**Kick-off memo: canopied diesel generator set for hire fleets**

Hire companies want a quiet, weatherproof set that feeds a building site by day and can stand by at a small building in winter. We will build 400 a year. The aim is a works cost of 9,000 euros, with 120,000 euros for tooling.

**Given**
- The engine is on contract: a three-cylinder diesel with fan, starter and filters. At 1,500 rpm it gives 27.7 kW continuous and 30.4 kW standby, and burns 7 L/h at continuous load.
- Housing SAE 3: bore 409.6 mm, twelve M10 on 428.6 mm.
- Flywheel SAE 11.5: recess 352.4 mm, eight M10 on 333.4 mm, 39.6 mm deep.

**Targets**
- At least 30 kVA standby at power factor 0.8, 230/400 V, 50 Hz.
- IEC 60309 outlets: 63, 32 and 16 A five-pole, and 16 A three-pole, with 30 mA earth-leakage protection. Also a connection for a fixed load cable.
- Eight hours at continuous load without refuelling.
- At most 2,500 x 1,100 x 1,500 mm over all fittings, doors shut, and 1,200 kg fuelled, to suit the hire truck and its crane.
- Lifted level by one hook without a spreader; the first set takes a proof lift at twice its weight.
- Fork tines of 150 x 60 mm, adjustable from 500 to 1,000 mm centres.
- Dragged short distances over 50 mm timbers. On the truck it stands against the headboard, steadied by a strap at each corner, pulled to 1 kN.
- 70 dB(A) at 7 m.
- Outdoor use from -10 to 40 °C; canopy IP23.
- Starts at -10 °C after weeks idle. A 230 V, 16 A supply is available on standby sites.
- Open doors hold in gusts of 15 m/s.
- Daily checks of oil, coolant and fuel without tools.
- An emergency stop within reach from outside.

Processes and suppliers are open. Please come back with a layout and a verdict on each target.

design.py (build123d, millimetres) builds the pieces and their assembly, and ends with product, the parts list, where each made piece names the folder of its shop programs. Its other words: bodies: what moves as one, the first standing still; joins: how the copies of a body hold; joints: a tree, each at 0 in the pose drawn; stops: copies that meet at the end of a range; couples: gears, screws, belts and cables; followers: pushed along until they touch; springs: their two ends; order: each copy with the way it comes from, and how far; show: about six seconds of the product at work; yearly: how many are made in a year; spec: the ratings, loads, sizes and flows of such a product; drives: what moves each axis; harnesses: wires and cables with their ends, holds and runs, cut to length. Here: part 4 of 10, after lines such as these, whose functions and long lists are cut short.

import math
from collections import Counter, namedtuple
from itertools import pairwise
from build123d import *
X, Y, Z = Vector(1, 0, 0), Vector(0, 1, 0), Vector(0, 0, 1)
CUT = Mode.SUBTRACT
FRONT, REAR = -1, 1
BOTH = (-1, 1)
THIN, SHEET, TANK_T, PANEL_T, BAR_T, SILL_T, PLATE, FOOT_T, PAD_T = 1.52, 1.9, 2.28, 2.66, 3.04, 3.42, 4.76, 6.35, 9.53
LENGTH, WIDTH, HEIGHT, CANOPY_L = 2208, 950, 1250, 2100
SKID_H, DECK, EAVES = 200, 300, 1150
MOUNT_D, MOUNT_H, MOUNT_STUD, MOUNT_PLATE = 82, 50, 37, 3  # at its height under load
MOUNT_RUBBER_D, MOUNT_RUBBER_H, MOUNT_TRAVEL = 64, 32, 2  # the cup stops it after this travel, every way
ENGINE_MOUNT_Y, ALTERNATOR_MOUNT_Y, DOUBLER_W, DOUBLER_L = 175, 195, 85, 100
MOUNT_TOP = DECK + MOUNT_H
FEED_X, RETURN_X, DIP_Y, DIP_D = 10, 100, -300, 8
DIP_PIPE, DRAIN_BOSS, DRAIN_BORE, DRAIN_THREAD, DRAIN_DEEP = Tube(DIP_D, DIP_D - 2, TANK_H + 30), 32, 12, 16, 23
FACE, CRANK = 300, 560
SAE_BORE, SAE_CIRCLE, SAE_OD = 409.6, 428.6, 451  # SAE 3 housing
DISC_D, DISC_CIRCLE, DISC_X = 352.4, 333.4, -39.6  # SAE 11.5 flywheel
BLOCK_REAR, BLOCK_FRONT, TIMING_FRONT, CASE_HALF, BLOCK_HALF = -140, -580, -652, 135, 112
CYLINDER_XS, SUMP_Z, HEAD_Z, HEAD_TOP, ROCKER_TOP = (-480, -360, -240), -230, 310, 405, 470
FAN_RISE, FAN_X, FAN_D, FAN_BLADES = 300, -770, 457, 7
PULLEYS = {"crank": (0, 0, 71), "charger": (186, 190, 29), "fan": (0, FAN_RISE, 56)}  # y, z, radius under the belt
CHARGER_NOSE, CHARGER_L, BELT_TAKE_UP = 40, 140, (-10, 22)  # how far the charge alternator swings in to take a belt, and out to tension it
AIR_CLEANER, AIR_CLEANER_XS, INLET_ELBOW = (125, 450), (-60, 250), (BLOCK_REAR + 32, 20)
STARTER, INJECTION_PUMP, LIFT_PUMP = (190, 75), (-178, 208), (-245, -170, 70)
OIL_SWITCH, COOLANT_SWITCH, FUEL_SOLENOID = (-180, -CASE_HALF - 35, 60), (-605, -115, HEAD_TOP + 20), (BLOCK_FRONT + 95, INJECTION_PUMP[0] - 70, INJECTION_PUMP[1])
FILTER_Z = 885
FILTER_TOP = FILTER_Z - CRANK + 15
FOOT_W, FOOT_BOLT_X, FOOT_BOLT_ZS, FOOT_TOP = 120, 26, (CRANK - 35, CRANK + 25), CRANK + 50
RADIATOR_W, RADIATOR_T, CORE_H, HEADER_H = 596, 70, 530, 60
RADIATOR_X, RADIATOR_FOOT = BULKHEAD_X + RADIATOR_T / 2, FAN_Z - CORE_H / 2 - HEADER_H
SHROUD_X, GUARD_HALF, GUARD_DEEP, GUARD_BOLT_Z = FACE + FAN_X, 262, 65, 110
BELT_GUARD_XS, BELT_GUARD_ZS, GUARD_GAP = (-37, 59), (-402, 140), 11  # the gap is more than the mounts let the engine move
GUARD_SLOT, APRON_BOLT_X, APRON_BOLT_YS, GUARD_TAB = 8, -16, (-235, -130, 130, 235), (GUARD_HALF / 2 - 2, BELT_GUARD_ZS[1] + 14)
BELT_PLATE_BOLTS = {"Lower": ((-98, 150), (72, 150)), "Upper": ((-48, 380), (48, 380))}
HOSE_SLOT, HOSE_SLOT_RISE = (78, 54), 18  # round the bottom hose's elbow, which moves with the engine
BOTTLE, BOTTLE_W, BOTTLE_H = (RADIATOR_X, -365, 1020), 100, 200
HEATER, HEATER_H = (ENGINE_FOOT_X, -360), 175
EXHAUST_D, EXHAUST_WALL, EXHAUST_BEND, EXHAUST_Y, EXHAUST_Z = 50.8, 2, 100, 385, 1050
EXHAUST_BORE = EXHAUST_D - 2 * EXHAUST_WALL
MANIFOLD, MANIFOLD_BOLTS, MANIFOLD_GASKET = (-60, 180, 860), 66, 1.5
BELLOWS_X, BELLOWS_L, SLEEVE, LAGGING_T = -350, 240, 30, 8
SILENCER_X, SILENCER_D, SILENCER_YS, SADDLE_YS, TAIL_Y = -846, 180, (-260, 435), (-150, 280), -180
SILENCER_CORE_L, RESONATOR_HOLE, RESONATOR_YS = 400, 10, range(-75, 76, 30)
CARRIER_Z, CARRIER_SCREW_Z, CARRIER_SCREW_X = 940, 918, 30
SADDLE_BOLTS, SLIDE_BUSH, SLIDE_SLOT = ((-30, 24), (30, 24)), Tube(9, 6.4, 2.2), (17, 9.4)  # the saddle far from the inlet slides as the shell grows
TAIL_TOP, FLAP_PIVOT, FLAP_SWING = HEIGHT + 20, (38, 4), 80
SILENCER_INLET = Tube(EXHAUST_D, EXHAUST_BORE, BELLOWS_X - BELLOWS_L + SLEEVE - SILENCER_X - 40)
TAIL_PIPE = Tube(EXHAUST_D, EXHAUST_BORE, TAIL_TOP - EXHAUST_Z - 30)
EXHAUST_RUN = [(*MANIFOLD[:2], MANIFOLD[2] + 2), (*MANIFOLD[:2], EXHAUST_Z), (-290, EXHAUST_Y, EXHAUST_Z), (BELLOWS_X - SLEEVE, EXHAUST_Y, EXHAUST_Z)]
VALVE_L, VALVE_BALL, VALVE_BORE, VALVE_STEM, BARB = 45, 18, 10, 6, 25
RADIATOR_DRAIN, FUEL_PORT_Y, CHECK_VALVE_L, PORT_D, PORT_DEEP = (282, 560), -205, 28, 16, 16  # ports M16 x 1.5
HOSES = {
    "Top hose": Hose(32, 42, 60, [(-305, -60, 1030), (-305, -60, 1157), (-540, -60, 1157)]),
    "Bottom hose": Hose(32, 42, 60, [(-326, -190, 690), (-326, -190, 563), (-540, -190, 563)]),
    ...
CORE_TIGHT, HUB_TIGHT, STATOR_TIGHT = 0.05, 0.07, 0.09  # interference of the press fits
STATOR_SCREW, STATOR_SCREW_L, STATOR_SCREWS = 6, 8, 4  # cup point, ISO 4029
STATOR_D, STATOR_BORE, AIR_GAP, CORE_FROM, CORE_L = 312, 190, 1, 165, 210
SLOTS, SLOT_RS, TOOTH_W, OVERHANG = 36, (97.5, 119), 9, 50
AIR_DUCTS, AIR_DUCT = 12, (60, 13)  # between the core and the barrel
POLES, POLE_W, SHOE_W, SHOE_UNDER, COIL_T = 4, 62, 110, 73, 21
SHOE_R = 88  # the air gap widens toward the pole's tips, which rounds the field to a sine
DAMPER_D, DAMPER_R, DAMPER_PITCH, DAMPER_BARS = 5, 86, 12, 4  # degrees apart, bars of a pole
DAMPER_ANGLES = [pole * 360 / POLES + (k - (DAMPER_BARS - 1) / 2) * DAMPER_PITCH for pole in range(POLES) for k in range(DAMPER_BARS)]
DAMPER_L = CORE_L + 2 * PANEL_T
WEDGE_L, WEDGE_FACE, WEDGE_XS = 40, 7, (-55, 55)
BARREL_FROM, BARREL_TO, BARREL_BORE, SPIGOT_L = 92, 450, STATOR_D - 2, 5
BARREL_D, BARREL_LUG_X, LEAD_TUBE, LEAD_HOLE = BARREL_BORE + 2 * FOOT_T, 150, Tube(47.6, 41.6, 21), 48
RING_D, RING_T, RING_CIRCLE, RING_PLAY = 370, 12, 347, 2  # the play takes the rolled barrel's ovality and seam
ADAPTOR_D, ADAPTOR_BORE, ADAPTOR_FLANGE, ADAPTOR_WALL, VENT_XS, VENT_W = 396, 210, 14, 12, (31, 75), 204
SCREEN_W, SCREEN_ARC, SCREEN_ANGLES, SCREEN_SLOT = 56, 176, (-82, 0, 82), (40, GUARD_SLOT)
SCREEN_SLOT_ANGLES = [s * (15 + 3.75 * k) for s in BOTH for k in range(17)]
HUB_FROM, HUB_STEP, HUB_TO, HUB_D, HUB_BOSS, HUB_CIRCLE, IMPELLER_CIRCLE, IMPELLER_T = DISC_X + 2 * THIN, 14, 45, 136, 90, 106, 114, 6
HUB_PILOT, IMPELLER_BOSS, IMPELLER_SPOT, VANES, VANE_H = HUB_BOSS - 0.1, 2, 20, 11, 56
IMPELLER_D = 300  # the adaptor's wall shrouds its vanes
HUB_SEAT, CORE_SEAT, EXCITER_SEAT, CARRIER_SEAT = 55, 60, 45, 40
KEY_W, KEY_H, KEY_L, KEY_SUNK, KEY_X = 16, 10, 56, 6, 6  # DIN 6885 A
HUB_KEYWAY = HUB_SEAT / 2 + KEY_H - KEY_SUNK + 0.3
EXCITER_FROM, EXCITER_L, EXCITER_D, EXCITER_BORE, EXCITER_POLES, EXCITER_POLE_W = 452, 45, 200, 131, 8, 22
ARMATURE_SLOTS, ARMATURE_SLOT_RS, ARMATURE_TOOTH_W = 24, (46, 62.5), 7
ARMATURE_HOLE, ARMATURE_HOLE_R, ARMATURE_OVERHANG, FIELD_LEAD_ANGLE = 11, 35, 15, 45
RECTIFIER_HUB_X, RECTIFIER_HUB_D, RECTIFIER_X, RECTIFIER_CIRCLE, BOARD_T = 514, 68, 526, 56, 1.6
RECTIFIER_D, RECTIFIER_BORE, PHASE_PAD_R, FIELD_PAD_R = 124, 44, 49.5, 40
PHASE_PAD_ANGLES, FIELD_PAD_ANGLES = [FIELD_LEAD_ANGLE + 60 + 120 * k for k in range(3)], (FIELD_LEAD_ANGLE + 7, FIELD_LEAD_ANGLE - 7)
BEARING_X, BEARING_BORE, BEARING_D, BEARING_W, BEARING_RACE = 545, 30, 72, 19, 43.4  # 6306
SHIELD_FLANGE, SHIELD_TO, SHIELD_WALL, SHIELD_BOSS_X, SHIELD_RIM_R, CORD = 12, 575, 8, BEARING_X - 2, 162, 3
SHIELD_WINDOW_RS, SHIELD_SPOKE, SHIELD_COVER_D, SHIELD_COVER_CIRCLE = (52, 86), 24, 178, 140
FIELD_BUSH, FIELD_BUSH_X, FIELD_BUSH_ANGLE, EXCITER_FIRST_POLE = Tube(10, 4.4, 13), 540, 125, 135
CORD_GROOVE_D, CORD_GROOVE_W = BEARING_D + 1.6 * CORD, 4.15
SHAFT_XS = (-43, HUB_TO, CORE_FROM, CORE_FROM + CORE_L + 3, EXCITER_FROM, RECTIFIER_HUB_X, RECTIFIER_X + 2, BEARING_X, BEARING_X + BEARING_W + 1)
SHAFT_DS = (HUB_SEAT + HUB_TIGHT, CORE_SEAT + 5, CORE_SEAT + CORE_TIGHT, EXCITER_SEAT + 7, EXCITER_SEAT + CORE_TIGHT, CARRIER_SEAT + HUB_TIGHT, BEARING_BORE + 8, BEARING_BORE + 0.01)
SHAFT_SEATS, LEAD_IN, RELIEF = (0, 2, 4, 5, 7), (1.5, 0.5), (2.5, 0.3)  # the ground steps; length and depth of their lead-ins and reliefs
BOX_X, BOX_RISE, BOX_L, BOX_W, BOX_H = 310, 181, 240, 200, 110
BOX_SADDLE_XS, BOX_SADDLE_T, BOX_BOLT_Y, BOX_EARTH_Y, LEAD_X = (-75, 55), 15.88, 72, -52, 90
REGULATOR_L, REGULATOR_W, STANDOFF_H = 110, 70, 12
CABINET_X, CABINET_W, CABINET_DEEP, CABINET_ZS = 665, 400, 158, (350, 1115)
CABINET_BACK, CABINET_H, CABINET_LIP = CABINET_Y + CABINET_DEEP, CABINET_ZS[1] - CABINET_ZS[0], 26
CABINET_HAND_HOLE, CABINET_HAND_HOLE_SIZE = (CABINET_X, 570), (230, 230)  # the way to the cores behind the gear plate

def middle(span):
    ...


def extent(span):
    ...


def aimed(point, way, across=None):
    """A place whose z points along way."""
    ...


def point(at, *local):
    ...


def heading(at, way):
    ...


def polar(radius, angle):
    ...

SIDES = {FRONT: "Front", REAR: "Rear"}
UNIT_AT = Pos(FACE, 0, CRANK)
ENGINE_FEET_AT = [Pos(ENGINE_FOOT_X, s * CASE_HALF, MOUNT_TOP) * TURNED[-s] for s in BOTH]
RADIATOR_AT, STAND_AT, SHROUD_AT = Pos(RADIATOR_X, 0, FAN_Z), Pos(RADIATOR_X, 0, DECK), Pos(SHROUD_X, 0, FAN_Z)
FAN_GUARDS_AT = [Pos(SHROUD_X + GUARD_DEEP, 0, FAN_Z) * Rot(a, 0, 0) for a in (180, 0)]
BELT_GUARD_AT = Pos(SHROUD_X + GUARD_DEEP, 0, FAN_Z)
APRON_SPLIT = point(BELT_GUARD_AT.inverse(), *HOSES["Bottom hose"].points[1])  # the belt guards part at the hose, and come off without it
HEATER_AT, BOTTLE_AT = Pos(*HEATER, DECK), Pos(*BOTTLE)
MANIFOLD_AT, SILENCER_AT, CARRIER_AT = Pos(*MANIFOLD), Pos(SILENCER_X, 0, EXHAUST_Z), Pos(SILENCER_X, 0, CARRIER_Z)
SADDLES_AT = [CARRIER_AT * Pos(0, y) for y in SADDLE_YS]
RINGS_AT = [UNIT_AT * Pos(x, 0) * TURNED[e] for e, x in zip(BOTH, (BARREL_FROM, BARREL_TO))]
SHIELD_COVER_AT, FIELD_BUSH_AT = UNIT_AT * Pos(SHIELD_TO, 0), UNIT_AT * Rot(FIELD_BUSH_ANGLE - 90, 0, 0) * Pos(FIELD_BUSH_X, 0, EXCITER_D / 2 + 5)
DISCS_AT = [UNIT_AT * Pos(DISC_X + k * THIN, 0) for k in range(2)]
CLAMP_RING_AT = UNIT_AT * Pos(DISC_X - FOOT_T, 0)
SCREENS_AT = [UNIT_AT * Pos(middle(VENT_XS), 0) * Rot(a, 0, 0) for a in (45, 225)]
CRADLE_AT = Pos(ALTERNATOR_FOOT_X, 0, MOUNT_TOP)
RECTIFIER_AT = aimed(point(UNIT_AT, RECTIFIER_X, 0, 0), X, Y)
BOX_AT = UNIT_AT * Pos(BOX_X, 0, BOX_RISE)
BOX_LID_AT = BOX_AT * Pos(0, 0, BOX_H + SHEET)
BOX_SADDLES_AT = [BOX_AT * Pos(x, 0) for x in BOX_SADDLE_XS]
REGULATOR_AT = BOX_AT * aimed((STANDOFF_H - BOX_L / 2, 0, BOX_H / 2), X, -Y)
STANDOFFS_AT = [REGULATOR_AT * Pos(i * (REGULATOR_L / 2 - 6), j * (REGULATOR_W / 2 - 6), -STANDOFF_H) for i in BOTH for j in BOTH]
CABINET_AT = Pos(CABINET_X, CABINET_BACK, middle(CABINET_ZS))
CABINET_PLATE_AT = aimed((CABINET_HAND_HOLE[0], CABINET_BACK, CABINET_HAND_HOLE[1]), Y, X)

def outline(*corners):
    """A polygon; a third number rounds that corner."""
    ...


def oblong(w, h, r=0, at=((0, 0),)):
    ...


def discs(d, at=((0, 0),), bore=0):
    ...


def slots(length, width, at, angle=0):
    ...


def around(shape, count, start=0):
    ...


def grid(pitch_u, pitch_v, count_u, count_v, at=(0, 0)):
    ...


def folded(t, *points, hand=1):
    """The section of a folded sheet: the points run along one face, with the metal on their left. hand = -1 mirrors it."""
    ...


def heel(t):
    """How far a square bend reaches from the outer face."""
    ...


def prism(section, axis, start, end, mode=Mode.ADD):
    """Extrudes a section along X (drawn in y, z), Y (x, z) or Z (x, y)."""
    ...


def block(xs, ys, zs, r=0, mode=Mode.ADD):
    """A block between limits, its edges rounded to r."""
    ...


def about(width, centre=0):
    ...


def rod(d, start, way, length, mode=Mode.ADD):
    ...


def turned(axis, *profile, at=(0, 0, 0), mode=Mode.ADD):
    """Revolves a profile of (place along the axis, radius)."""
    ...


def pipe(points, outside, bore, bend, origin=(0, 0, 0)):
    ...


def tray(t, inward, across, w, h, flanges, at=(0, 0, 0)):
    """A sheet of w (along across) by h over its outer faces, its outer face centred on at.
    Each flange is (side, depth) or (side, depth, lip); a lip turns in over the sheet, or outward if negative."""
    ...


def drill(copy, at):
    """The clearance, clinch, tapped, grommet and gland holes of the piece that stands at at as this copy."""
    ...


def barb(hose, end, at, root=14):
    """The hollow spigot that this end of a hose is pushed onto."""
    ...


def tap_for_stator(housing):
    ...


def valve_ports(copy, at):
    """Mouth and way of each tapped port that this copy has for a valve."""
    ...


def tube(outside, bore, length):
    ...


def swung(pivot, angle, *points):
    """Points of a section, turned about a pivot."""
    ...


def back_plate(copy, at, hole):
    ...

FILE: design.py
def make_injection_pump():
    y, z = INJECTION_PUMP
    with BuildPart() as part:
        turned(X, (0, 0), (0, 50), (14, 50), (14, 40), (120, 40), (120, 30), (160, 30, 5), (160, 0), at=(BLOCK_FRONT, y, z))
        block((BLOCK_FRONT + 25, BLOCK_FRONT + 105), about(56, y), (z + 20, z + 72), 8)  # governor
        rod(26, FUEL_SOLENOID, Y, 40)
        for k, x in enumerate(CYLINDER_XS):
            out, lane, top = BLOCK_FRONT + 128 + 12 * k, y + 12 - 12 * k, HEAD_TOP + 28
            pipe([(out, lane, z + 15), (out, lane, top), (x, lane, top), (x, -93, top)], 6, 0, 12)
    return part.part


def filter_can(x, y, top, d, length):
    turned(Z, (top - length, 0), (top - length, d / 2, 10), (top - 8, d / 2), (top - 8, d / 2 + 1.5), (top, d / 2 + 1.5), (top, 0), at=(x, y, 0))


def fuel_unit(hose_x, length):
    x, y, z = hose_x - FACE, FUEL_PORT_Y + 38, FILTER_Z - CRANK
    block(about(70, x), (FUEL_PORT_Y, -BLOCK_HALF), about(30, z), 4)
    filter_can(x, y, z - 15, 78, length)
    rod(14, (x, y, z - 15 - length), -Z, 12)  # water drain


def make_water_separator():
    with BuildPart() as part:
        fuel_unit(FEED_X, 140)
        for mouth, way in valve_ports("Water separator-1", UNIT_AT):
            rod(PORT_D, mouth, way, PORT_DEEP, CUT)
    return part.part


def make_lift_pump():
    x, y, z = LIFT_PUMP
    with BuildPart() as part:
        block(about(50, x), (y, -CASE_HALF), about(30, z - 8), 5)
        turned(Z, (-30, 0), (-30, 22, 8), (0, 22), (0, 31), (6, 31), (6, 26), (26, 26, 8), (26, 0), at=LIFT_PUMP)
        for e in BOTH:  # from the water separator, and on to the filter
            pipe([(x + e * 8, y, z + 20), (x + e * 8, y, z + 50), (x + e * 8, y - 44, z + 80), (x + e * 8, y - 44, FILTER_TOP + 25), (x + e * 25, y - 10, FILTER_TOP + 25), (x + e * 25, y - 10, FILTER_TOP)], 6, 0, 12)
    return part.part


def make_fuel_filter():
    x, (pump_y, pump_z), high, spill = RETURN_X - FACE, INJECTION_PUMP, FILTER_TOP + 45, HEAD_TOP + 57
    with BuildPart() as part:
        fuel_unit(RETURN_X, 115)
        barb("Fuel return hose", 0, UNIT_AT)
        pipe([(x - 15, -130, FILTER_TOP - 2), (x - 15, -130, high), (BLOCK_FRONT + 88, -130, high), (BLOCK_FRONT + 88, pump_y, high), (BLOCK_FRONT + 88, pump_y, pump_z + 72)], 6, 0, 12)  # to the injection pump
        pipe([(CYLINDER_XS[0] - 3, -82, spill), (x + 15, -82, spill), (x + 15, -150, spill), (x + 15, -150, FILTER_TOP - 2)], 5, 0, 12)  # the injectors' spill
        prism(discs(12, [(port, -82) for port in CYLINDER_XS]), Z, HEAD_TOP + 45, spill + 5)
    return part.part


def make_oil_filter():
    with BuildPart() as part:
        block(about(80, -350), (-235, -CASE_HALF), (40, 80), 6)
        filter_can(-350, -195, 40, 94, 145)
    return part.part

def make_air_cleaner():
    """Lies along the set; its cap and element draw off over the terminal box, in front of the alternator door."""
    (y, z), (outlet, cap), (x, port) = AIR_CLEANER, AIR_CLEANER_XS, INLET_ELBOW
    with BuildPart() as part:
        block((-22, -10), (y - 85, y + 25), (0, z - 60))  # bracket on the flywheel housing
        rod(SAE_OD, (0, 0, 0), -X, 26, CUT)
        turned(X, (outlet, 0), (outlet, 82, 10), (cap - 55, 82), (cap - 55, 88), (cap, 88, 14), (cap, 0), at=(0, y, z))
        pipe([(outlet + 10, y, z), (x, y, z), (x, port, z)], 52, 0, 45)
        rod(60, (cap - 100, y, z), Y, 125)
        rod(54, (cap - 100, y + 90, z), Y, 35, CUT)
    return part.part


def make_engine_foot():
    high, reach = FOOT_TOP - MOUNT_TOP, ENGINE_MOUNT_Y - CASE_HALF + 40
    with BuildPart() as part:
        prism(folded(FOOT_T, (0, high), (0, 0), (reach, 0)), X, *about(FOOT_W))
        drill("Engine foot-1", ENGINE_FEET_AT[0])
    return part.part


def make_foot_rib():
    high, reach = FOOT_TOP - MOUNT_TOP - 15, ENGINE_MOUNT_Y - CASE_HALF + 26
    with BuildPart() as part:
        prism(outline((14, 0), (reach, 0), (reach, 12), (12, high), (0, high), (0, 14)), X, *about(FOOT_T))
    return part.part


def make_mount_cup():
    """Its lip lies between the core's two flanges, and stops the power unit upward and downward; its wall stops it sideways."""
    r, lip = MOUNT_D / 2, 2 * MOUNT_PLATE + MOUNT_RUBBER_H + MOUNT_TRAVEL
    with BuildPart() as part:
        turned(Z, (-MOUNT_STUD, 0), (-MOUNT_STUD, 6), (0, 6), (0, r, 3), (lip + MOUNT_PLATE, r, 3), (lip + MOUNT_PLATE, r - 16), (lip, r - 16), (lip, r - MOUNT_PLATE), (MOUNT_PLATE, r - MOUNT_PLATE), (MOUNT_PLATE, 0))
    return part.part


def make_mount_core():
    r, low = MOUNT_D / 2 - MOUNT_PLATE - MOUNT_TRAVEL, MOUNT_PLATE + MOUNT_RUBBER_H
    high, tip = low + 2 * (MOUNT_PLATE + MOUNT_TRAVEL), MOUNT_H + MOUNT_STUD
    with BuildPart() as part:
        turned(Z, (low, 0), (low, r), (low + MOUNT_PLATE, r), (low + MOUNT_PLATE, r - 16), (high, r - 16), (high, r - 3), (MOUNT_H, r - 3), (MOUNT_H, 6), (tip, 6), (tip, 0))
    return part.part


def make_mount_rubber():
    with BuildPart() as part:
        prism(discs(MOUNT_RUBBER_D), Z, MOUNT_PLATE, MOUNT_PLATE + MOUNT_RUBBER_H)
    return part.part


# ---- Cooling
def make_radiator():
    top = CORE_H / 2 + HEADER_H
    with BuildPart() as part:
        block(about(RADIATOR_T - 20), about(CORE_H), about(CORE_H))
        for s in BOTH:
            block(about(RADIATOR_T), (s * CORE_H / 2, s * RADIATOR_W / 2), about(CORE_H))
            prism(outline(*[(e * RADIATOR_T / 2, s * CORE_H / 2) for e in BOTH], *[(-e * RADIATOR_T / 2, s * top, 12) for e in BOTH]), Y, *about(RADIATOR_W))
        turned(Z, (top, 0), (top, 20), (top + 20, 20), (top + 20, 30), (top + 32, 30, 4), (top + 32, 0))  # filler and 1 bar cap
        barb("Top hose", 1, RADIATOR_AT)
        barb("Bottom hose", 1, RADIATOR_AT)
        barb("Overflow hose", 0, RADIATOR_AT, 16)
        for mouth, way in valve_ports("Radiator-1", RADIATOR_AT):
            rod(PORT_D, mouth, way, PORT_DEEP, CUT)
        drill("Radiator-1", RADIATOR_AT)
        prism(oblong(RADIATOR_T, 7, at=grid(0, 11, 1, 47)), Z, *about(CORE_H - 6), CUT)  # air ways between the tubes, their fins
    return part.part


def make_radiator_stand():
    high = RADIATOR_FOOT - DECK
    with BuildPart() as part:
        tray(SILL_T, -Z, X, 58, 520, [(Y, high, -42), (-Y, high, -42)], (0, 0, high))
        drill("Radiator stand-1", STAND_AT)
    return part.part


def make_fan_shroud():
    deep = SHROUD_X - RADIATOR_X - RADIATOR_T / 2
    with BuildPart() as part:
        tray(THIN, -X, Y, RADIATOR_W + 2 * THIN, CORE_H + 4, [(Y, deep + 30), (-Y, deep + 30), (Z, deep), (-Z, deep)])
        rod(FAN_D + 23, (0, 0, 0), -X, THIN, CUT)
        drill("Fan shroud-1", SHROUD_AT)
    return part.part


def make_fan_guard():
    side = [(x, z) for x, z in grid(0, GUARD_SLOT + 3, 1, 45, (-GUARD_DEEP / 2, 0)) if abs(abs(z) - GUARD_BOLT_Z) > 14]
    ends = [(x, y) for x, y in grid(0, GUARD_SLOT + 3, 1, 22, (-GUARD_DEEP / 2, GUARD_TAB[0])) if all(abs(y - bolt) > 14 for bolt in APRON_BOLT_YS)]
    with BuildPart() as part:
        tray(THIN, -X, Y, GUARD_HALF - 1, 2 * GUARD_HALF, [(Y, GUARD_DEEP, -30), (Z, GUARD_DEEP), (-Z, GUARD_DEEP)], (0, (GUARD_HALF + 1) / 2, 0))
        field = [(y, z) for y, z in grid(82, GUARD_SLOT + 3, 3, 45, (GUARD_TAB[0], 0)) if (y > 90 or abs(z) > 50) and math.dist((y, abs(z)), GUARD_TAB) > 15]
        rod(80, (0, 0, 0), -X, THIN, CUT)
        for n, at in enumerate(FAN_GUARDS_AT, 1):  # either way up
            drill(f"Fan guard-{n}", at)
        prism(oblong(77, GUARD_SLOT, at=field), X, -3, 1, CUT)
        prism(oblong(44, GUARD_SLOT, at=side), Y, GUARD_HALF - 3, GUARD_HALF + 1, CUT)
        prism(oblong(44, GUARD_SLOT, at=ends), Z, *about(2 * GUARD_HALF + 2), CUT)
    return part.part


def belt_guard(side):
    (low, high), (near, far), half, apron, seam = BELT_GUARD_ZS, BELT_GUARD_XS, GUARD_HALF + THIN, 2, APRON_SPLIT.Y + side
    with BuildPart() as part:
        prism(folded(THIN, (side * seam, low), (half, low), (half, high), (1, high), hand=side), X, apron + heel(THIN) + 2, far)
        block((-8, far), (side * GUARD_HALF, side * half), (-GUARD_HALF, high - 10))
        prism(oblong(-near, 28, 5, grid(0, 2 * GUARD_BOLT_Z, 1, 2, (near / 2, 0))), Y, side * GUARD_HALF, side * half)
        prism(folded(THIN, (APRON_BOLT_X - 12, -half), (apron, -half), (apron, low), (20, low)), Y, seam, side * (GUARD_HALF - 7))  # covers the crank pulley
        prism(folded(THIN, (20, high), (THIN, high), (THIN, GUARD_TAB[1] + 12)), Y, *about(30, side * GUARD_TAB[0]))
        rod(HOSES["Bottom hose"].outside + 8, APRON_SPLIT, -X, far - near, CUT)
        drill(f"{SIDES[side]} belt guard-1", BELT_GUARD_AT)
        prism(oblong(36, GUARD_SLOT, at=grid(0, GUARD_SLOT + 4, 1, 42, (33, middle(BELT_GUARD_ZS)))), Y, 0, side * half, CUT)
    return part.part


def make_front_belt_guard():
    return belt_guard(FRONT)


def make_rear_belt_guard():
    return belt_guard(REAR)


def belt_plate(name, edge, shaft_z, slot):
    """Half of the plate that shuts the belt guard toward the engine; the halves meet at the charge alternator's axis."""
    y, z, _ = PULLEYS["charger"]
    hose = point(UNIT_AT.inverse(), *HOSES["Bottom hose"].points[1])
    rows = [p for s in BOTH for p in grid(72, GUARD_SLOT + 3, 2, int((abs(edge - z) - 8) / (GUARD_SLOT + 3)), (s * 175, (edge + z) / 2))]
    vents = [(u, v) for u, v in rows if (abs(v - z) > 32 if u > 0 else abs(v - hose.Z - HOSE_SLOT_RISE) > HOSE_SLOT[0] / 2 + GUARD_SLOT) and all(abs(u - a) > 46 or abs(v - b) > 14 for a, b in BELT_PLATE_BOLTS[name])]
    with BuildPart() as part:
        with BuildSketch(Plane.YZ.offset(TIMING_FRONT)):
            add(oblong(2 * (GUARD_HALF - GUARD_GAP), abs(edge - z), 1.5, [(0, (edge + z) / 2)]))
            add(slots(CHARGER_NOSE + 8 + extent(BELT_TAKE_UP), CHARGER_NOSE + 8, [(y + middle(BELT_TAKE_UP), z)]), mode=CUT)
            add(slots(2 * abs(z - shaft_z) + slot, slot, [(0, z)], 90), mode=CUT)
            add(slots(*HOSE_SLOT, [(hose.Y, hose.Z + HOSE_SLOT_RISE)], 90), mode=CUT)
            add(oblong(68, GUARD_SLOT, at=vents), mode=CUT)  # the fan draws through these, on both sides of the block
        extrude(amount=-THIN)
        drill(f"{name} belt plate-1", UNIT_AT)
    return part.part


def make_lower_belt_plate():
    return belt_plate("Lower", FAN_RISE + BELT_GUARD_ZS[0] + THIN + GUARD_GAP, 0, 96)


def make_upper_belt_plate():
    return belt_plate("Upper", FAN_RISE + BELT_GUARD_ZS[1] - THIN - GUARD_GAP, FAN_RISE, 78)


def make_expansion_bottle():
    back = -RADIATOR_T / 2
    with BuildPart() as part:
        block(about(RADIATOR_T), about(BOTTLE_W), about(BOTTLE_H), 10)
        prism(oblong(24, BOTTLE_H + 50, 8, [(-28, 0)]), X, back, back + 3)
        turned(Z, (-5, 0), (-5, 12), (5, 12), (5, 15), (18, 15, 3), (18, 0), at=(8, 26, BOTTLE_H / 2))  # vented cap
        barb("Overflow hose", 1, BOTTLE_AT)
        drill("Expansion bottle-1", BOTTLE_AT)
    return part.part


def make_coolant_heater():
    with BuildPart() as part:
        prism(oblong(84, 50, 8), Z, 0, 3)
        turned(Z, (3, 0), (3, 20), (50, 20), (55, 23), (HEATER_H, 23, 14), (HEATER_H, 0))
        block(about(30), (15, 42), (10, 48), 3)  # terminal cap
        barb("Heater feed hose", 1, HEATER_AT, 20)
        barb("Heater return hose", 1, HEATER_AT)
        drill("Coolant heater-1", HEATER_AT)
    return part.part


def make_ball_valve():
    with BuildPart() as part:
        with BuildSketch():
            RegularPolygon(12, 6, major_radius=False, rotation=30)
        extrude(amount=-VALVE_L)
        rod(PORT_D, (0, 0, -VALVE_L - 12), Z, VALVE_L + 12 + BARB)
        rod(VALVE_STEM + 5, (0, 0, -VALVE_L / 2), X, 17)
        rod(VALVE_BORE, (0, 0, -VALVE_L - 12), Z, VALVE_L + 12 + BARB, CUT)
        rod(VALVE_STEM, (0, 0, -VALVE_L / 2), X, 17, CUT)
        with Locations(aimed((0, 0, -VALVE_L / 2), X)):
            Sphere(VALVE_BALL / 2, mode=CUT)
    return part.part


def make_valve_ball():
    """With its stem and its wing handle, which lies along the bore."""
    with BuildPart() as part:
        with Locations(aimed((0, 0, 0), X)):
            Sphere(VALVE_BALL / 2 - 0.02)
        rod(VALVE_STEM - 0.04, (0, 0, 0), X, 20)
        block((17.2, 25), about(8), about(34), 2)
        prism(discs(VALVE_BORE), Z, *about(VALVE_BALL), CUT)
    return part.part


def make_check_valve():
    """Keeps the fuel from running back into the tank while the set stands."""
    with BuildPart() as part:
        turned(Z, (-12, 0), (-12, PORT_D / 2), (0, PORT_D / 2), (0, 10), (CHECK_VALVE_L, 10, 2), (CHECK_VALVE_L, DIP_D / 2), (CHECK_VALVE_L + BARB, DIP_D / 2), (CHECK_VALVE_L + BARB, 0))
        prism(hexagon(22), Z, 0, 9)
        prism(discs(DIP_PIPE.bore), Z, -12, CHECK_VALVE_L + BARB, CUT)
    return part.part


def make_hose(name):
    h = HOSES[name]
    with BuildPart() as part:
        pipe(h.points, h.outside, h.bore, h.bend, h.points[0])
    return part.part


def make_band_clip(d, width=9):
    with BuildPart() as part:
        prism(discs(d + 1.6, bore=d), Z, *about(width))
        block((d / 2 + 0.3, d / 2 + 8), about(min(d, 18)), about(width - 1), 2)
    return part.part


# ---- Exhaust
def make_exhaust_flange():
    with BuildPart() as part:
        prism(oblong(MANIFOLD_BOLTS + 24, MANIFOLD_BOLTS + 24, 12), Z, 0, PAD_T)
        rod(EXHAUST_D + 0.4, (0, 0, 0), Z, PAD_T, CUT)
        drill("Exhaust flange-1", MANIFOLD_AT)
    return part.part


def make_exhaust_gasket():
    with BuildPart() as part:
        prism(oblong(MANIFOLD_BOLTS + 24, MANIFOLD_BOLTS + 24, 12), Z, -MANIFOLD_GASKET, 0)  # at the thickness that its bolts squeeze it to
        rod(EXHAUST_D, (0, 0, 0), -Z, MANIFOLD_GASKET, CUT)
        drill("Exhaust gasket-1", MANIFOLD_AT)
    return part.part


def make_exhaust_pipe():
    with BuildPart() as part:
        pipe(EXHAUST_RUN, EXHAUST_D, EXHAUST_BORE, EXHAUST_BEND, MANIFOLD)
    return part.part


def make_exhaust_lagging():
    with BuildPart() as part:
        pipe([Vector(MANIFOLD) + Z * 60, *EXHAUST_RUN[1:-1], Vector(EXHAUST_RUN[-1]) + X * (SLEEVE + 10)], EXHAUST_D + 2 * LAGGING_T, EXHAUST_D, EXHAUST_BEND, MANIFOLD)
    return part.part


def make_exhaust_bellows():
    r, pitch = EXHAUST_D / 2, 10
    folds = [p for x in range(SLEEVE + 8, BELLOWS_L - SLEEVE - pitch, pitch) for p in ((x, r + 1.5), (x, r + 9, 2), (x + 5, r + 9, 2), (x + 5, r + 1.5))]
    with BuildPart() as part:
        turned(X, (0, r + 0.05), (0, r + 1.5), *folds, (BELLOWS_L, r + 1.5), (BELLOWS_L, r + 0.05))
    return part.part


def make_bellows_jacket():
    """Keeps hands and the door's foam from the bellows, and leaves its folds free."""
    r, room = (EXHAUST_D - 1.5) / 2, EXHAUST_D / 2 + 11  # its ends are drawn tight on the pipes
    with BuildPart() as part:
        turned(X, (-LAGGING_T, r), (-LAGGING_T, room + LAGGING_T, LAGGING_T), (BELLOWS_L + LAGGING_T, room + LAGGING_T, LAGGING_T), (BELLOWS_L + LAGGING_T, r))
        prism(discs(2 * room), X, 0, BELLOWS_L, CUT)
    return part.part


def make_silencer_shell():
    with BuildPart() as part:
        prism(discs(SILENCER_D, bore=SILENCER_D - 2 * THIN), Y, *SILENCER_YS)
        rod(EXHAUST_D + 0.4, (0, EXHAUST_Y, 0), X, SILENCER_D, CUT)
        rod(EXHAUST_D + 0.4, (0, TAIL_Y, 0), Z, SILENCER_D, CUT)
    return part.part


def make_silencer_end():
    with BuildPart() as part:
        prism(discs(SILENCER_D - 2 * THIN - 0.2), Y, *about(SHEET))
    return part.part


def make_silencer_baffle():
    with BuildPart() as part:
        prism(discs(SILENCER_D - 2 * THIN - 0.2, bore=EXHAUST_D + 0.2), Y, *about(SHEET))
    return part.part


def make_silencer_core():
    with BuildPart() as part:
        prism(discs(EXHAUST_D, bore=EXHAUST_BORE), Y, *about(SILENCER_CORE_L))
        prism(discs(RESONATOR_HOLE, [(0, y) for y in RESONATOR_YS]), Z, *about(2 * EXHAUST_D), CUT)  # open to the resonator between the baffles
    return part.part


def make_silencer_inlet():
    return tube(*SILENCER_INLET)


def make_tail_pipe():
    return tube(*TAIL_PIPE)


def make_silencer_saddle():
    with BuildPart() as part:
        prism(folded(SILL_T, (0, 45), (0, 0), (40, 0)), X, *about(90))
        prism(discs(SILENCER_D, [(0, EXHAUST_Z - CARRIER_Z)]), Y, 0, SILL_T, CUT)
        drill("Silencer saddle-1", SADDLES_AT[0])
    return part.part


def make_silencer_carrier():
    with BuildPart() as part:
        tray(SHEET, -Z, X, 100, WIDTH - 2 * SHEET, [(way, 38) for way in (X, -X, Y, -Y)])
        prism(slots(*SLIDE_SLOT, [(x, SADDLE_YS[0] + y) for x, y in SADDLE_BOLTS], 90), Z, -SHEET, 0, CUT)
        drill("Silencer carrier-1", CARRIER_AT)
    return part.part


def make_rain_cap_collar():
    (x, z), r = FLAP_PIVOT, EXHAUST_D / 2
    with BuildPart() as part:
        prism(discs(EXHAUST_D + 4, bore=EXHAUST_D), Z, -17, -2)
        block((r + 1, r + 4), about(14), (-17, -4))
        for ys in ((-7, -4.2), (4.2, 7)):
            prism(outline((r + 1, -17), (x + 6, -17), (x + 6, z + 6, 5), (x - 6, z + 6, 5), (x - 6, -4), (r + 1, -4)), Y, *ys)
        prism(discs(4, [FLAP_PIVOT]), Y, *about(14))
        stop = swung(FLAP_PIVOT, -FLAP_SWING, (x + 10, z - 4), (x + 16, z - 4))
        prism(outline(*stop, (r + 2, stop[1][1]), (r + 2, stop[0][1])), Y, *about(14))
    return part.part


def make_rain_cap_flap():
    x, z = FLAP_PIVOT
    with BuildPart() as part:
        prism(discs(EXHAUST_D + 8), Z, 0, 1.5)
        block((0, x + 17), about(8), about(8, z))
        prism(discs(4.2, [FLAP_PIVOT]), Y, *about(8), CUT)
    return part.part


# ---- Alternator: frame and stator
def barrel_bore():
    """Seats for the adaptor's spigot and, up to a shoulder, for the stator."""
    seat, raw, short = STATOR_D / 2, BARREL_BORE / 2, BARREL_FROM + SPIGOT_L + 1
    return [(BARREL_FROM, seat), (short, seat), (short, raw), (CORE_FROM, raw), (CORE_FROM, seat), (BARREL_TO - LEAD_IN[0], seat), (BARREL_TO, seat + LEAD_IN[1])]


def make_barrel():
    with BuildPart() as part:
        turned(X, *barrel_bore(), (BARREL_TO, BARREL_D / 2), (BARREL_FROM, BARREL_D / 2))
        rod(LEAD_HOLE, (BOX_X + LEAD_X, 0, 0), Z, BARREL_D, CUT)
        tap_for_stator("Barrel-1")
    return part.part


def make_lead_tube():
    return tube(*LEAD_TUBE)


def make_barrel_lug():
    eye = BARREL_D / 2 + 32
    with BuildPart() as part:
        with BuildSketch(Plane.YZ):
            add(outline((-48, eye - 42), (48, eye - 42), (27, eye + 32, 26), (-27, eye + 32, 26)))
            Circle(BARREL_D / 2, mode=CUT)
            add(discs(30, [(0, eye)]), mode=CUT)
        extrude(amount=PAD_T / 2, both=True)
    return part.part


def make_barrel_ring(plate=None):
    """With plate, the blank of that thickness."""
    with BuildPart() as part:
        with BuildSketch(Plane.YZ.offset(RING_T)):
            add(discs(RING_D, bore=BARREL_D + RING_PLAY))
            with PolarLocations(BARREL_D / 2, 3, 90):  # pips centre it, and are filed to fit
                Rectangle(2 * RING_PLAY, 14)
            Circle(BARREL_D / 2, mode=CUT)
        extrude(amount=-(plate or RING_T))
        if not plate:
            drill("Barrel ring-1", RINGS_AT[0])
    return part.part


def make_alternator_cradle():
    half, high = ALTERNATOR_MOUNT_Y + 38, 110
    with BuildPart() as part:
        tray(FOOT_T, Z, X, 120, 2 * half, [(X, high), (-X, high)])
        prism(discs(BARREL_D, [(0, CRANK - MOUNT_TOP)]), X, *about(120), CUT)
        for s in BOTH:
            prism(outline((s * 140, high), (s * half, high), (s * half, 50)), X, *about(120), CUT)
        drill("Alternator cradle-1", CRADLE_AT)
    return part.part


def box_saddle_blank():
    with BuildPart() as part:
        block(about(BOX_SADDLE_T), about(2 * BOX_BOLT_Y + 24), (-40, 0))
        prism(discs(BARREL_D, [(0, -BOX_RISE)]), X, *about(BOX_SADDLE_T), CUT)
    return part.part


def make_box_saddle():
    with BuildPart() as part:
        add(box_saddle_blank())
        drill("Box saddle-1", BOX_SADDLES_AT[0])
    return part.part


def slot_ring(count, radii, tooth):
    """The slots between parallel teeth."""
    inner, outer = ((r, r * math.tan(math.pi / count) - tooth / 2) for r in radii)
    return around(outline(inner, outer, (outer[0], -outer[1]), (inner[0], -inner[1])), count)


def make_stator_core(stock=0):
    wide, deep = AIR_DUCT
    with BuildPart() as part:
        with BuildSketch(Plane.YZ):
            add(discs(STATOR_D + STATOR_TIGHT + stock, bore=STATOR_BORE))
            add(slot_ring(SLOTS, SLOT_RS, TOOTH_W), mode=CUT)
            with PolarLocations(STATOR_BORE / 2, SLOTS):
                Rectangle(8, 3, mode=CUT)
            with PolarLocations(STATOR_D / 2, AIR_DUCTS):
                RectangleRounded(2 * deep, wide, 3, mode=CUT)
        extrude(amount=CORE_L / 2, both=True)
    return part.part


def make_stator_winding():
    with BuildPart() as part:
        prism(slot_ring(SLOTS, SLOT_RS, TOOTH_W), X, *about(CORE_L + 20))
        for e in BOTH:
            near, far = e * (CORE_L / 2 + 8), e * (CORE_L / 2 + OVERHANG)
            turned(X, (near, SLOT_RS[0] - 0.5), (far, SLOT_RS[0] + 3, 10), (far, SLOT_RS[1] + 14, 14), (near, SLOT_RS[1] + 5))
    return part.part


def adaptor_turned():
    """The faces that are turned, from the engine's side round the outside to the seat of the barrel's bolts."""
    r, wall, nose = ADAPTOR_D / 2, BARREL_FROM - ADAPTOR_WALL, BARREL_FROM + SPIGOT_L
    spigot, pilot = (SAE_BORE - 0.1) / 2, (STATOR_D - 0.1) / 2  # SAE 3 adaptor
    return [(-SPIGOT_L, spigot - 1), (1 - SPIGOT_L, spigot), (0, spigot), (0, SAE_OD / 2), (ADAPTOR_FLANGE, SAE_OD / 2), (ADAPTOR_FLANGE, r + 2), (ADAPTOR_FLANGE + 2, r), (BARREL_FROM - 4, r),
            (BARREL_FROM, r - 4), (BARREL_FROM, pilot), (nose - 1, pilot), (nose, pilot - 1), (nose, ADAPTOR_BORE / 2), (wall, ADAPTOR_BORE / 2), (wall, RING_CIRCLE / 2 + 9.5)]


def adaptor_cored():
    """The inside, as cast."""
    r, floor = ADAPTOR_D / 2, BARREL_FROM - ADAPTOR_WALL - 3
    return [(floor, RING_CIRCLE / 2 + 9.5), (floor, r - 10, 4), (-SPIGOT_L, r - 7)]


def adaptor_windows(reach, mode):
    """Air outlets, and the way to the flywheel's screws."""
    for way in (Y, Z):
        prism(oblong(extent(VENT_XS), VENT_W, 8, [(middle(VENT_XS), 0)]), way, -reach, reach, mode)


def make_adaptor():
    with BuildPart() as part:
        turned(X, *adaptor_turned(), *adaptor_cored())
        adaptor_windows(SAE_OD, CUT)
        drill("Adaptor-1", UNIT_AT)
    return part.part


def make_vent_screen():
    r, (long, wide) = ADAPTOR_D / 2, SCREEN_SLOT
    with BuildPart() as part:
        prism(discs(ADAPTOR_D + 2 * THIN, bore=ADAPTOR_D), X, *about(SCREEN_W))
        prism(outline((0, 0), polar(2 * r, -SCREEN_ARC / 2), (2 * r, 0), polar(2 * r, SCREEN_ARC / 2)), X, *about(SCREEN_W), Mode.INTERSECT)
        with BuildSketch(Plane.YZ):
            with Locations(*[Rot(0, 0, angle) * Pos(r, 0) for angle in SCREEN_SLOT_ANGLES]):
                Rectangle(10, wide)
        extrude(amount=long / 2, both=True, mode=CUT)
        drill("Vent screen-1", SCREENS_AT[0])
    return part.part


def shield_seats():
    """The turned faces: rim and spigot, the exciter stator's seat, the bearing's seat."""
    face, nose, pilot, (lead, slope) = BARREL_TO + SHIELD_FLANGE, BARREL_TO - SPIGOT_L, (STATOR_D - 0.1) / 2, LEAD_IN
    seat, shoulder, race, wall = EXCITER_D / 2, EXCITER_FROM + EXCITER_L, BEARING_D / 2, SHIELD_TO - SHIELD_WALL
    return ([(nose, pilot - 8), (nose, pilot - 1), (nose + 1, pilot), (BARREL_TO, pilot), (BARREL_TO, RING_D / 2), (face, RING_D / 2), (face, SHIELD_RIM_R)],
            [(shoulder, seat - 4), (shoulder, seat), (BARREL_TO + lead, seat), (BARREL_TO, seat + slope)],
            [(wall + 2, 0), (wall + 2, race - 9), (wall, race - 8), (wall, race), (SHIELD_BOSS_X + lead, race), (SHIELD_BOSS_X, race + slope), (SHIELD_BOSS_X, race + 9)])


def shield_windows():
    """Between the bearing's four spokes: the way to the rotating diodes and to the exciter's leads."""
    with BuildSketch() as sketch:
        add(discs(2 * SHIELD_WINDOW_RS[1], bore=2 * SHIELD_WINDOW_RS[0]))
        Rectangle(SHIELD_SPOKE, EXCITER_D, mode=CUT)
        Rectangle(EXCITER_D, SHIELD_SPOKE, mode=CUT)
        fillet(sketch.vertices(), 8)
    return sketch.sketch


def shield_body(rim, seat, race):
    web, r, wall = BARREL_TO + SHIELD_FLANGE - 2, EXCITER_D / 2, SHIELD_TO - SHIELD_WALL
    turned(X, (BARREL_TO, STATOR_D / 2 - 9, 3), *rim, (web, SHIELD_RIM_R - 2, 3), (web, r + 8, 6), (SHIELD_TO, r + 3, 14), (SHIELD_TO, 0), *race, (wall, BEARING_D / 2 + 11, 4), (wall, r - 6, 7), *seat)
    for angle in range(-20, 21, 10):  # air inlets, between six ribs that feed the casting
        extrude(Plane.YZ.offset(web) * around(slots(28, 11, [(r + 29, 0)]), 6, angle), amount=SHIELD_FLANGE, dir=-X, taper=2, mode=CUT)
    extrude(Plane.YZ.offset(SHIELD_TO) * shield_windows(), amount=SHIELD_FLANGE, dir=-X, taper=2, mode=CUT)


def make_end_shield():
    with BuildPart() as part:
        shield_body(*shield_seats())
        prism(discs(CORD_GROOVE_D), X, *about(CORD_GROOVE_W, BEARING_X + BEARING_W / 2), CUT)  # the O-ring keeps the floating bearing from creeping
        drill("End shield-1", UNIT_AT)
        tap_for_stator("End shield-1")
        rod(FIELD_BUSH.outside, (UNIT_AT.inverse() * FIELD_BUSH_AT).position, heading(FIELD_BUSH_AT, -Z), FIELD_BUSH.length, CUT)
    return part.part


def make_diode_cover():
    with BuildPart() as part:
        prism(discs(SHIELD_COVER_D), X, 0, THIN)
        for k in range(-2, 3):
            prism(around(slots(extent(SHIELD_WINDOW_RS) - 2, 10, [(middle(SHIELD_WINDOW_RS), 0)]), 4, 45 + 14 * k), X, 0, THIN, CUT)
        drill("Diode cover-1", SHIELD_COVER_AT)
    return part.part


def make_field_bush():
    r, bore = FIELD_BUSH.outside / 2 + 0.2, FIELD_BUSH.bore / 2
    with BuildPart() as part:
        turned(Z, (-FIELD_BUSH.length, bore), (-FIELD_BUSH.length, r, 1), (0, r), (0, r + 2), (3, r + 2, 1), (3, bore))
    return part.part


def make_stator_screw():
    r = STATOR_SCREW / 2
    with BuildPart() as part:
        turned(Z, (0.9, 0), (0, r / 2), (r / 2, r), (STATOR_SCREW_L - 0.5, r), (STATOR_SCREW_L, r - 0.5), (STATOR_SCREW_L, 0))
        prism(hexagon(3), Z, STATOR_SCREW_L - 3.5, STATOR_SCREW_L, CUT)
    return part.part


def make_exciter_stator(stock=0):
    with BuildPart() as part:
        with BuildSketch(Plane.YZ):
            add(discs(EXCITER_D + STATOR_TIGHT + stock, bore=EXCITER_D - 24))
            with PolarLocations(EXCITER_BORE / 2 + 12, EXCITER_POLES):
                Rectangle(26, EXCITER_POLE_W)
            with PolarLocations(EXCITER_BORE / 2, EXCITER_POLES):
                Rectangle(8, EXCITER_POLE_W + 12)
            Circle(EXCITER_BORE / 2, mode=CUT)
        extrude(amount=EXCITER_L / 2, both=True)
    return part.part


def make_exciter_coil():
    with BuildPart() as part:
        with BuildSketch(Plane.XY.offset(EXCITER_BORE / 2 + 4)):
            RectangleRounded(EXCITER_L + 22, EXCITER_POLE_W + 18, 11)
            RectangleRounded(EXCITER_L + 4, EXCITER_POLE_W, 2, mode=CUT)
        extrude(amount=15)
    return part.part


def make_terminal_box():
    with BuildPart() as part:
        tray(SHEET, Z, X, BOX_L, BOX_W, [(X, BOX_H), (-X, BOX_H), (Y, BOX_H, -24), (-Y, BOX_H, -24)])
        for at in STANDOFFS_AT:
            rod(7.1, (BOX_AT.inverse() * at).position, X, SHEET, CUT)
        drill("Terminal box-1", BOX_AT)
    return part.part


def make_terminal_box_lid():
    with BuildPart() as part:
        tray(SHEET, -Z, X, BOX_L + 10, BOX_W + 48, [(X, 16), (-X, 16)])
        drill("Terminal box lid-1", BOX_LID_AT)
    return part.part


def make_regulator_board():
    with BuildPart() as part:
        prism(oblong(REGULATOR_L, REGULATOR_W), Z, 0, BOARD_T)
        drill("Regulator board-1", REGULATOR_AT)
    return part.part


# ---- Alternator: rotor
def shaft_steps():
    """Each step's end at a shoulder or larger step, its free end, its diameter, and whether it is a seat."""
    return [(*(span if k else span[::-1]), d, k in SHAFT_SEATS) for k, (span, d) in enumerate(zip(pairwise(SHAFT_XS), SHAFT_DS))]


def make_rotor_shaft():
    profile = []
    for root, free, d, is_seat in shaft_steps():
        r, way = d / 2, math.copysign(1, free - root)
        relief, lead = root + way * RELIEF[0], free - way * LEAD_IN[0]
        step = [(root, r - RELIEF[1]), (relief, r - RELIEF[1]), (relief, r), (lead, r), (free, r - LEAD_IN[1])] if is_seat else [(root, r), (free, r)]
        profile += step[::int(way)]
    with BuildPart() as part:
        turned(X, (SHAFT_XS[0], 0), *profile, (SHAFT_XS[-1], 0))
        prism(slots(KEY_L, KEY_W, [(KEY_X, 0)]), Z, HUB_SEAT / 2 - KEY_SUNK, HUB_SEAT, CUT)
    return part.part


def make_hub_key():
    with BuildPart() as part:
        prism(slots(KEY_L, KEY_W, [(0, 0)]), Z, 0, KEY_H)
    return part.part


def make_drive_hub():
    bore, r, pilot = HUB_SEAT / 2, HUB_D / 2, HUB_PILOT / 2
    with BuildPart() as part:
        turned(X, (HUB_FROM, bore), (HUB_FROM, r - 1), (HUB_FROM + 1, r), (HUB_STEP, r), (HUB_STEP, pilot), (HUB_TO - 1, pilot), (HUB_TO, pilot - 1), (HUB_TO, bore + 1), (HUB_TO - 1, bore))
        block((HUB_FROM, HUB_TO), about(KEY_W), (0, HUB_KEYWAY), mode=CUT)
        drill("Drive hub-1", UNIT_AT)
    return part.part


def make_drive_disc():
    with BuildPart() as part:
        prism(discs(DISC_D - 0.1, bore=HUB_SEAT + 0.2), X, 0, THIN)  # SAE 11.5 disc; it centres the shaft's end in the flywheel
        prism(around(discs(40, [(115, 0)]), 8), X, 0, THIN, CUT)
        drill("Drive disc-1", DISCS_AT[0])
    return part.part


def make_disc_clamp_ring():
    with BuildPart() as part:
        prism(discs(HUB_D, bore=HUB_SEAT + 1), X, 0, FOOT_T)
        drill("Disc clamp ring-1", CLAMP_RING_AT)
    return part.part


def impeller_body(*turned_faces):
    """The plate between the turned faces, which run from the bore over the back to the rim, with its boss and vanes."""
    plate = HUB_STEP + IMPELLER_T
    with BuildPart() as part:
        turned(X, *turned_faces, (plate, HUB_D / 2 + 6, 3), (plate + IMPELLER_BOSS, HUB_D / 2 + 3, 3))
        extrude(Plane.YZ.offset(plate) * around(slots(62, 7, [(114, 0)]), VANES), amount=VANE_H, taper=1.5)
        floor = part.faces().filter_by(Plane.YZ).filter_by_position(Axis.X, plate - 0.1, plate + 0.1).sort_by(SortBy.AREA)[-1]
        fillet([edge for root in floor.inner_wires() if len(root.edges()) > 1 for edge in root.edges()], 3)
    return part.part


def make_impeller():
    plate = HUB_STEP + IMPELLER_T
    with BuildPart() as part:
        add(impeller_body((plate + IMPELLER_BOSS, HUB_BOSS / 2), (HUB_STEP + 1, HUB_BOSS / 2), (HUB_STEP, HUB_BOSS / 2 + 1), (HUB_STEP, IMPELLER_D / 2), (plate, IMPELLER_D / 2)))
        prism(around(discs(IMPELLER_SPOT, [(IMPELLER_CIRCLE / 2, 0)]), 6, 30), X, plate, plate + IMPELLER_BOSS, CUT)
        drill("Impeller-1", UNIT_AT)
    return part.part


def rotor_section(pole_w, bore):
    """Four poles with their shoes and the holes of the damper bars."""
    r = STATOR_BORE / 2 - AIR_GAP
    with BuildSketch() as pole:
        with Locations((r / 2, 0)):
            Rectangle(r, pole_w)
        with Locations(((r + SHOE_UNDER + 2) / 2, 0)):
            Rectangle(r - SHOE_UNDER + 2, SHOE_W)
        with Locations((r - SHOE_R, 0)):
            Circle(SHOE_R, mode=Mode.INTERSECT)
    with BuildSketch() as sketch:
        add(around(pole.sketch, POLES))
        Circle(bore / 2, mode=CUT)
        add(discs(DAMPER_D + 0.2, [polar(DAMPER_R, angle) for angle in DAMPER_ANGLES]), mode=CUT)
    return sketch.sketch


def make_rotor_core(stock=0):
    with BuildPart() as part:
        prism(rotor_section(POLE_W, CORE_SEAT - stock), X, *about(CORE_L))
    return part.part


def make_damper_plate():
    """Joins the bars' ends into a cage; the coils are wound over it."""
    with BuildPart() as part:
        prism(rotor_section(POLE_W - 4, SHAFT_DS[1] + 1), X, *about(PANEL_T))
    return part.part


def make_damper_bar():
    with BuildPart() as part:
        prism(discs(DAMPER_D), X, *about(DAMPER_L))
    return part.part

def make_field_coil():
    foot = POLE_W / 2 + 3
    with BuildPart() as part:
        with BuildSketch(Plane.XY.offset(foot)):
            RectangleRounded(CORE_L + 6 + 2 * COIL_T, POLE_W + 2 * COIL_T, COIL_T + 3)
            RectangleRounded(CORE_L + 6, POLE_W, 3, mode=CUT)
        extrude(amount=SHOE_UNDER - foot)
        prism(outline((0, 2), (SHOE_UNDER, SHOE_UNDER + 2), (-SHOE_UNDER, SHOE_UNDER + 2)), X, *about(2 * CORE_L), Mode.INTERSECT)  # the layers step back from the next pole's
    return part.part


def wedge_section():
    flank, tip = POLE_W / 2 + COIL_T, SHOE_W / 2
    return [(SHOE_UNDER - WEDGE_FACE, flank), (SHOE_UNDER, flank), (SHOE_UNDER, tip), (tip, SHOE_UNDER), (flank, SHOE_UNDER), (flank, SHOE_UNDER - WEDGE_FACE)]


def make_coil_wedge():
    """A strut under two pole tips that keeps the coils' sides from bulging; the air passes beneath it."""
    with BuildPart() as part:
        prism(outline(*wedge_section()), X, *about(WEDGE_L))
    return part.part


def make_exciter_armature(stock=0):
    with BuildPart() as part:
        with BuildSketch(Plane.YZ):
            add(discs(EXCITER_BORE - AIR_GAP, bore=EXCITER_SEAT - stock))
            add(around(discs(ARMATURE_HOLE, [(ARMATURE_HOLE_R, 0)]), 4, FIELD_LEAD_ANGLE), mode=CUT)  # the field leads pass through one
            add(slot_ring(ARMATURE_SLOTS, ARMATURE_SLOT_RS, ARMATURE_TOOTH_W), mode=CUT)
            with PolarLocations(EXCITER_BORE / 2, ARMATURE_SLOTS):
                Rectangle(8, 2.5, mode=CUT)
        extrude(amount=EXCITER_L / 2, both=True)
    return part.part


def make_armature_winding():
    inner, outer = ARMATURE_SLOT_RS
    with BuildPart() as part:
        prism(slot_ring(ARMATURE_SLOTS, ARMATURE_SLOT_RS, ARMATURE_TOOTH_W), X, *about(EXCITER_L + 8))
        for e in BOTH:
            near, far = e * (EXCITER_L / 2 + 3), e * (EXCITER_L / 2 + ARMATURE_OVERHANG)
            turned(X, (near, inner - 3), (far, inner - 3, 5), (far, outer + 0.5, 5), (near, outer + 0.5))
    return part.part


def make_rectifier_hub():
    with BuildPart() as part:
        prism(discs(RECTIFIER_HUB_D, bore=CARRIER_SEAT), X, RECTIFIER_HUB_X, RECTIFIER_X)
        chamfer(part.edges().group_by(Axis.X)[0], 1)
        drill("Rectifier hub-1", UNIT_AT)
    return part.part


def make_rectifier_board():
    with BuildPart() as part:
        prism(discs(RECTIFIER_D, bore=RECTIFIER_BORE), Z, 0, BOARD_T)
        prism(discs(1.7, [polar(PHASE_PAD_R, a) for a in PHASE_PAD_ANGLES] + [polar(FIELD_PAD_R, a) for a in FIELD_PAD_ANGLES]), Z, 0, BOARD_T, CUT)
        drill("Rectifier board-1", RECTIFIER_AT)
    return part.part


def make_bearing_inner_ring():
    return tube(BEARING_RACE, BEARING_BORE, BEARING_W)


def make_bearing_outer_ring():
    return tube(BEARING_D, BEARING_RACE + 0.6, BEARING_W)


def make_bearing_o_ring():
    with BuildPart() as part:
        Torus((BEARING_D + CORD) / 2, CORD / 2)
    return part.part


def make_wave_washer():
    """Three waves, drawn at their working height; 6 high when free."""
    t = 0.7
    wave = (SHIELD_TO - SHIELD_WALL - BEARING_X - BEARING_W - t) / 2
    rims = [Edge.make_spline([(*polar(d / 2, a), wave + polar(wave, 3 * a)[0]) for a in range(0, 360, 10)], periodic=True) for d in (BEARING_D - 11, BEARING_D - 0.4)]
    with BuildPart() as part:
        extrude(Face.make_surface_from_curves(*rims), amount=t, dir=Z)
    return part.part


# ---- Control cabinet
def make_cabinet():
    with BuildPart() as part:
        tray(SHEET, -Y, X, CABINET_W, CABINET_H, [(X * e, CABINET_DEEP, CABINET_LIP) for e in BOTH])
        prism(oblong(*CABINET_HAND_HOLE_SIZE, 15, [(0, CABINET_HAND_HOLE[1] - middle(CABINET_ZS))]), Y, -SHEET, 0, CUT)
        drill("Cabinet-1", CABINET_AT)
    return part.part


def make_cabinet_back_plate():
    return back_plate("Cabinet back plate-1", CABINET_PLATE_AT, CABINET_HAND_HOLE_SIZE)


def cabinet_end(copy, at, inward):
    with BuildPart() as part:
        tray(SHEET, inward, X, CABINET_W - 2 * SHEET, CABINET_DEEP - 2 * SHEET, [(way, 18) for way in (X, -X, Y, -Y)])
        drill(copy, at)
    return part.part
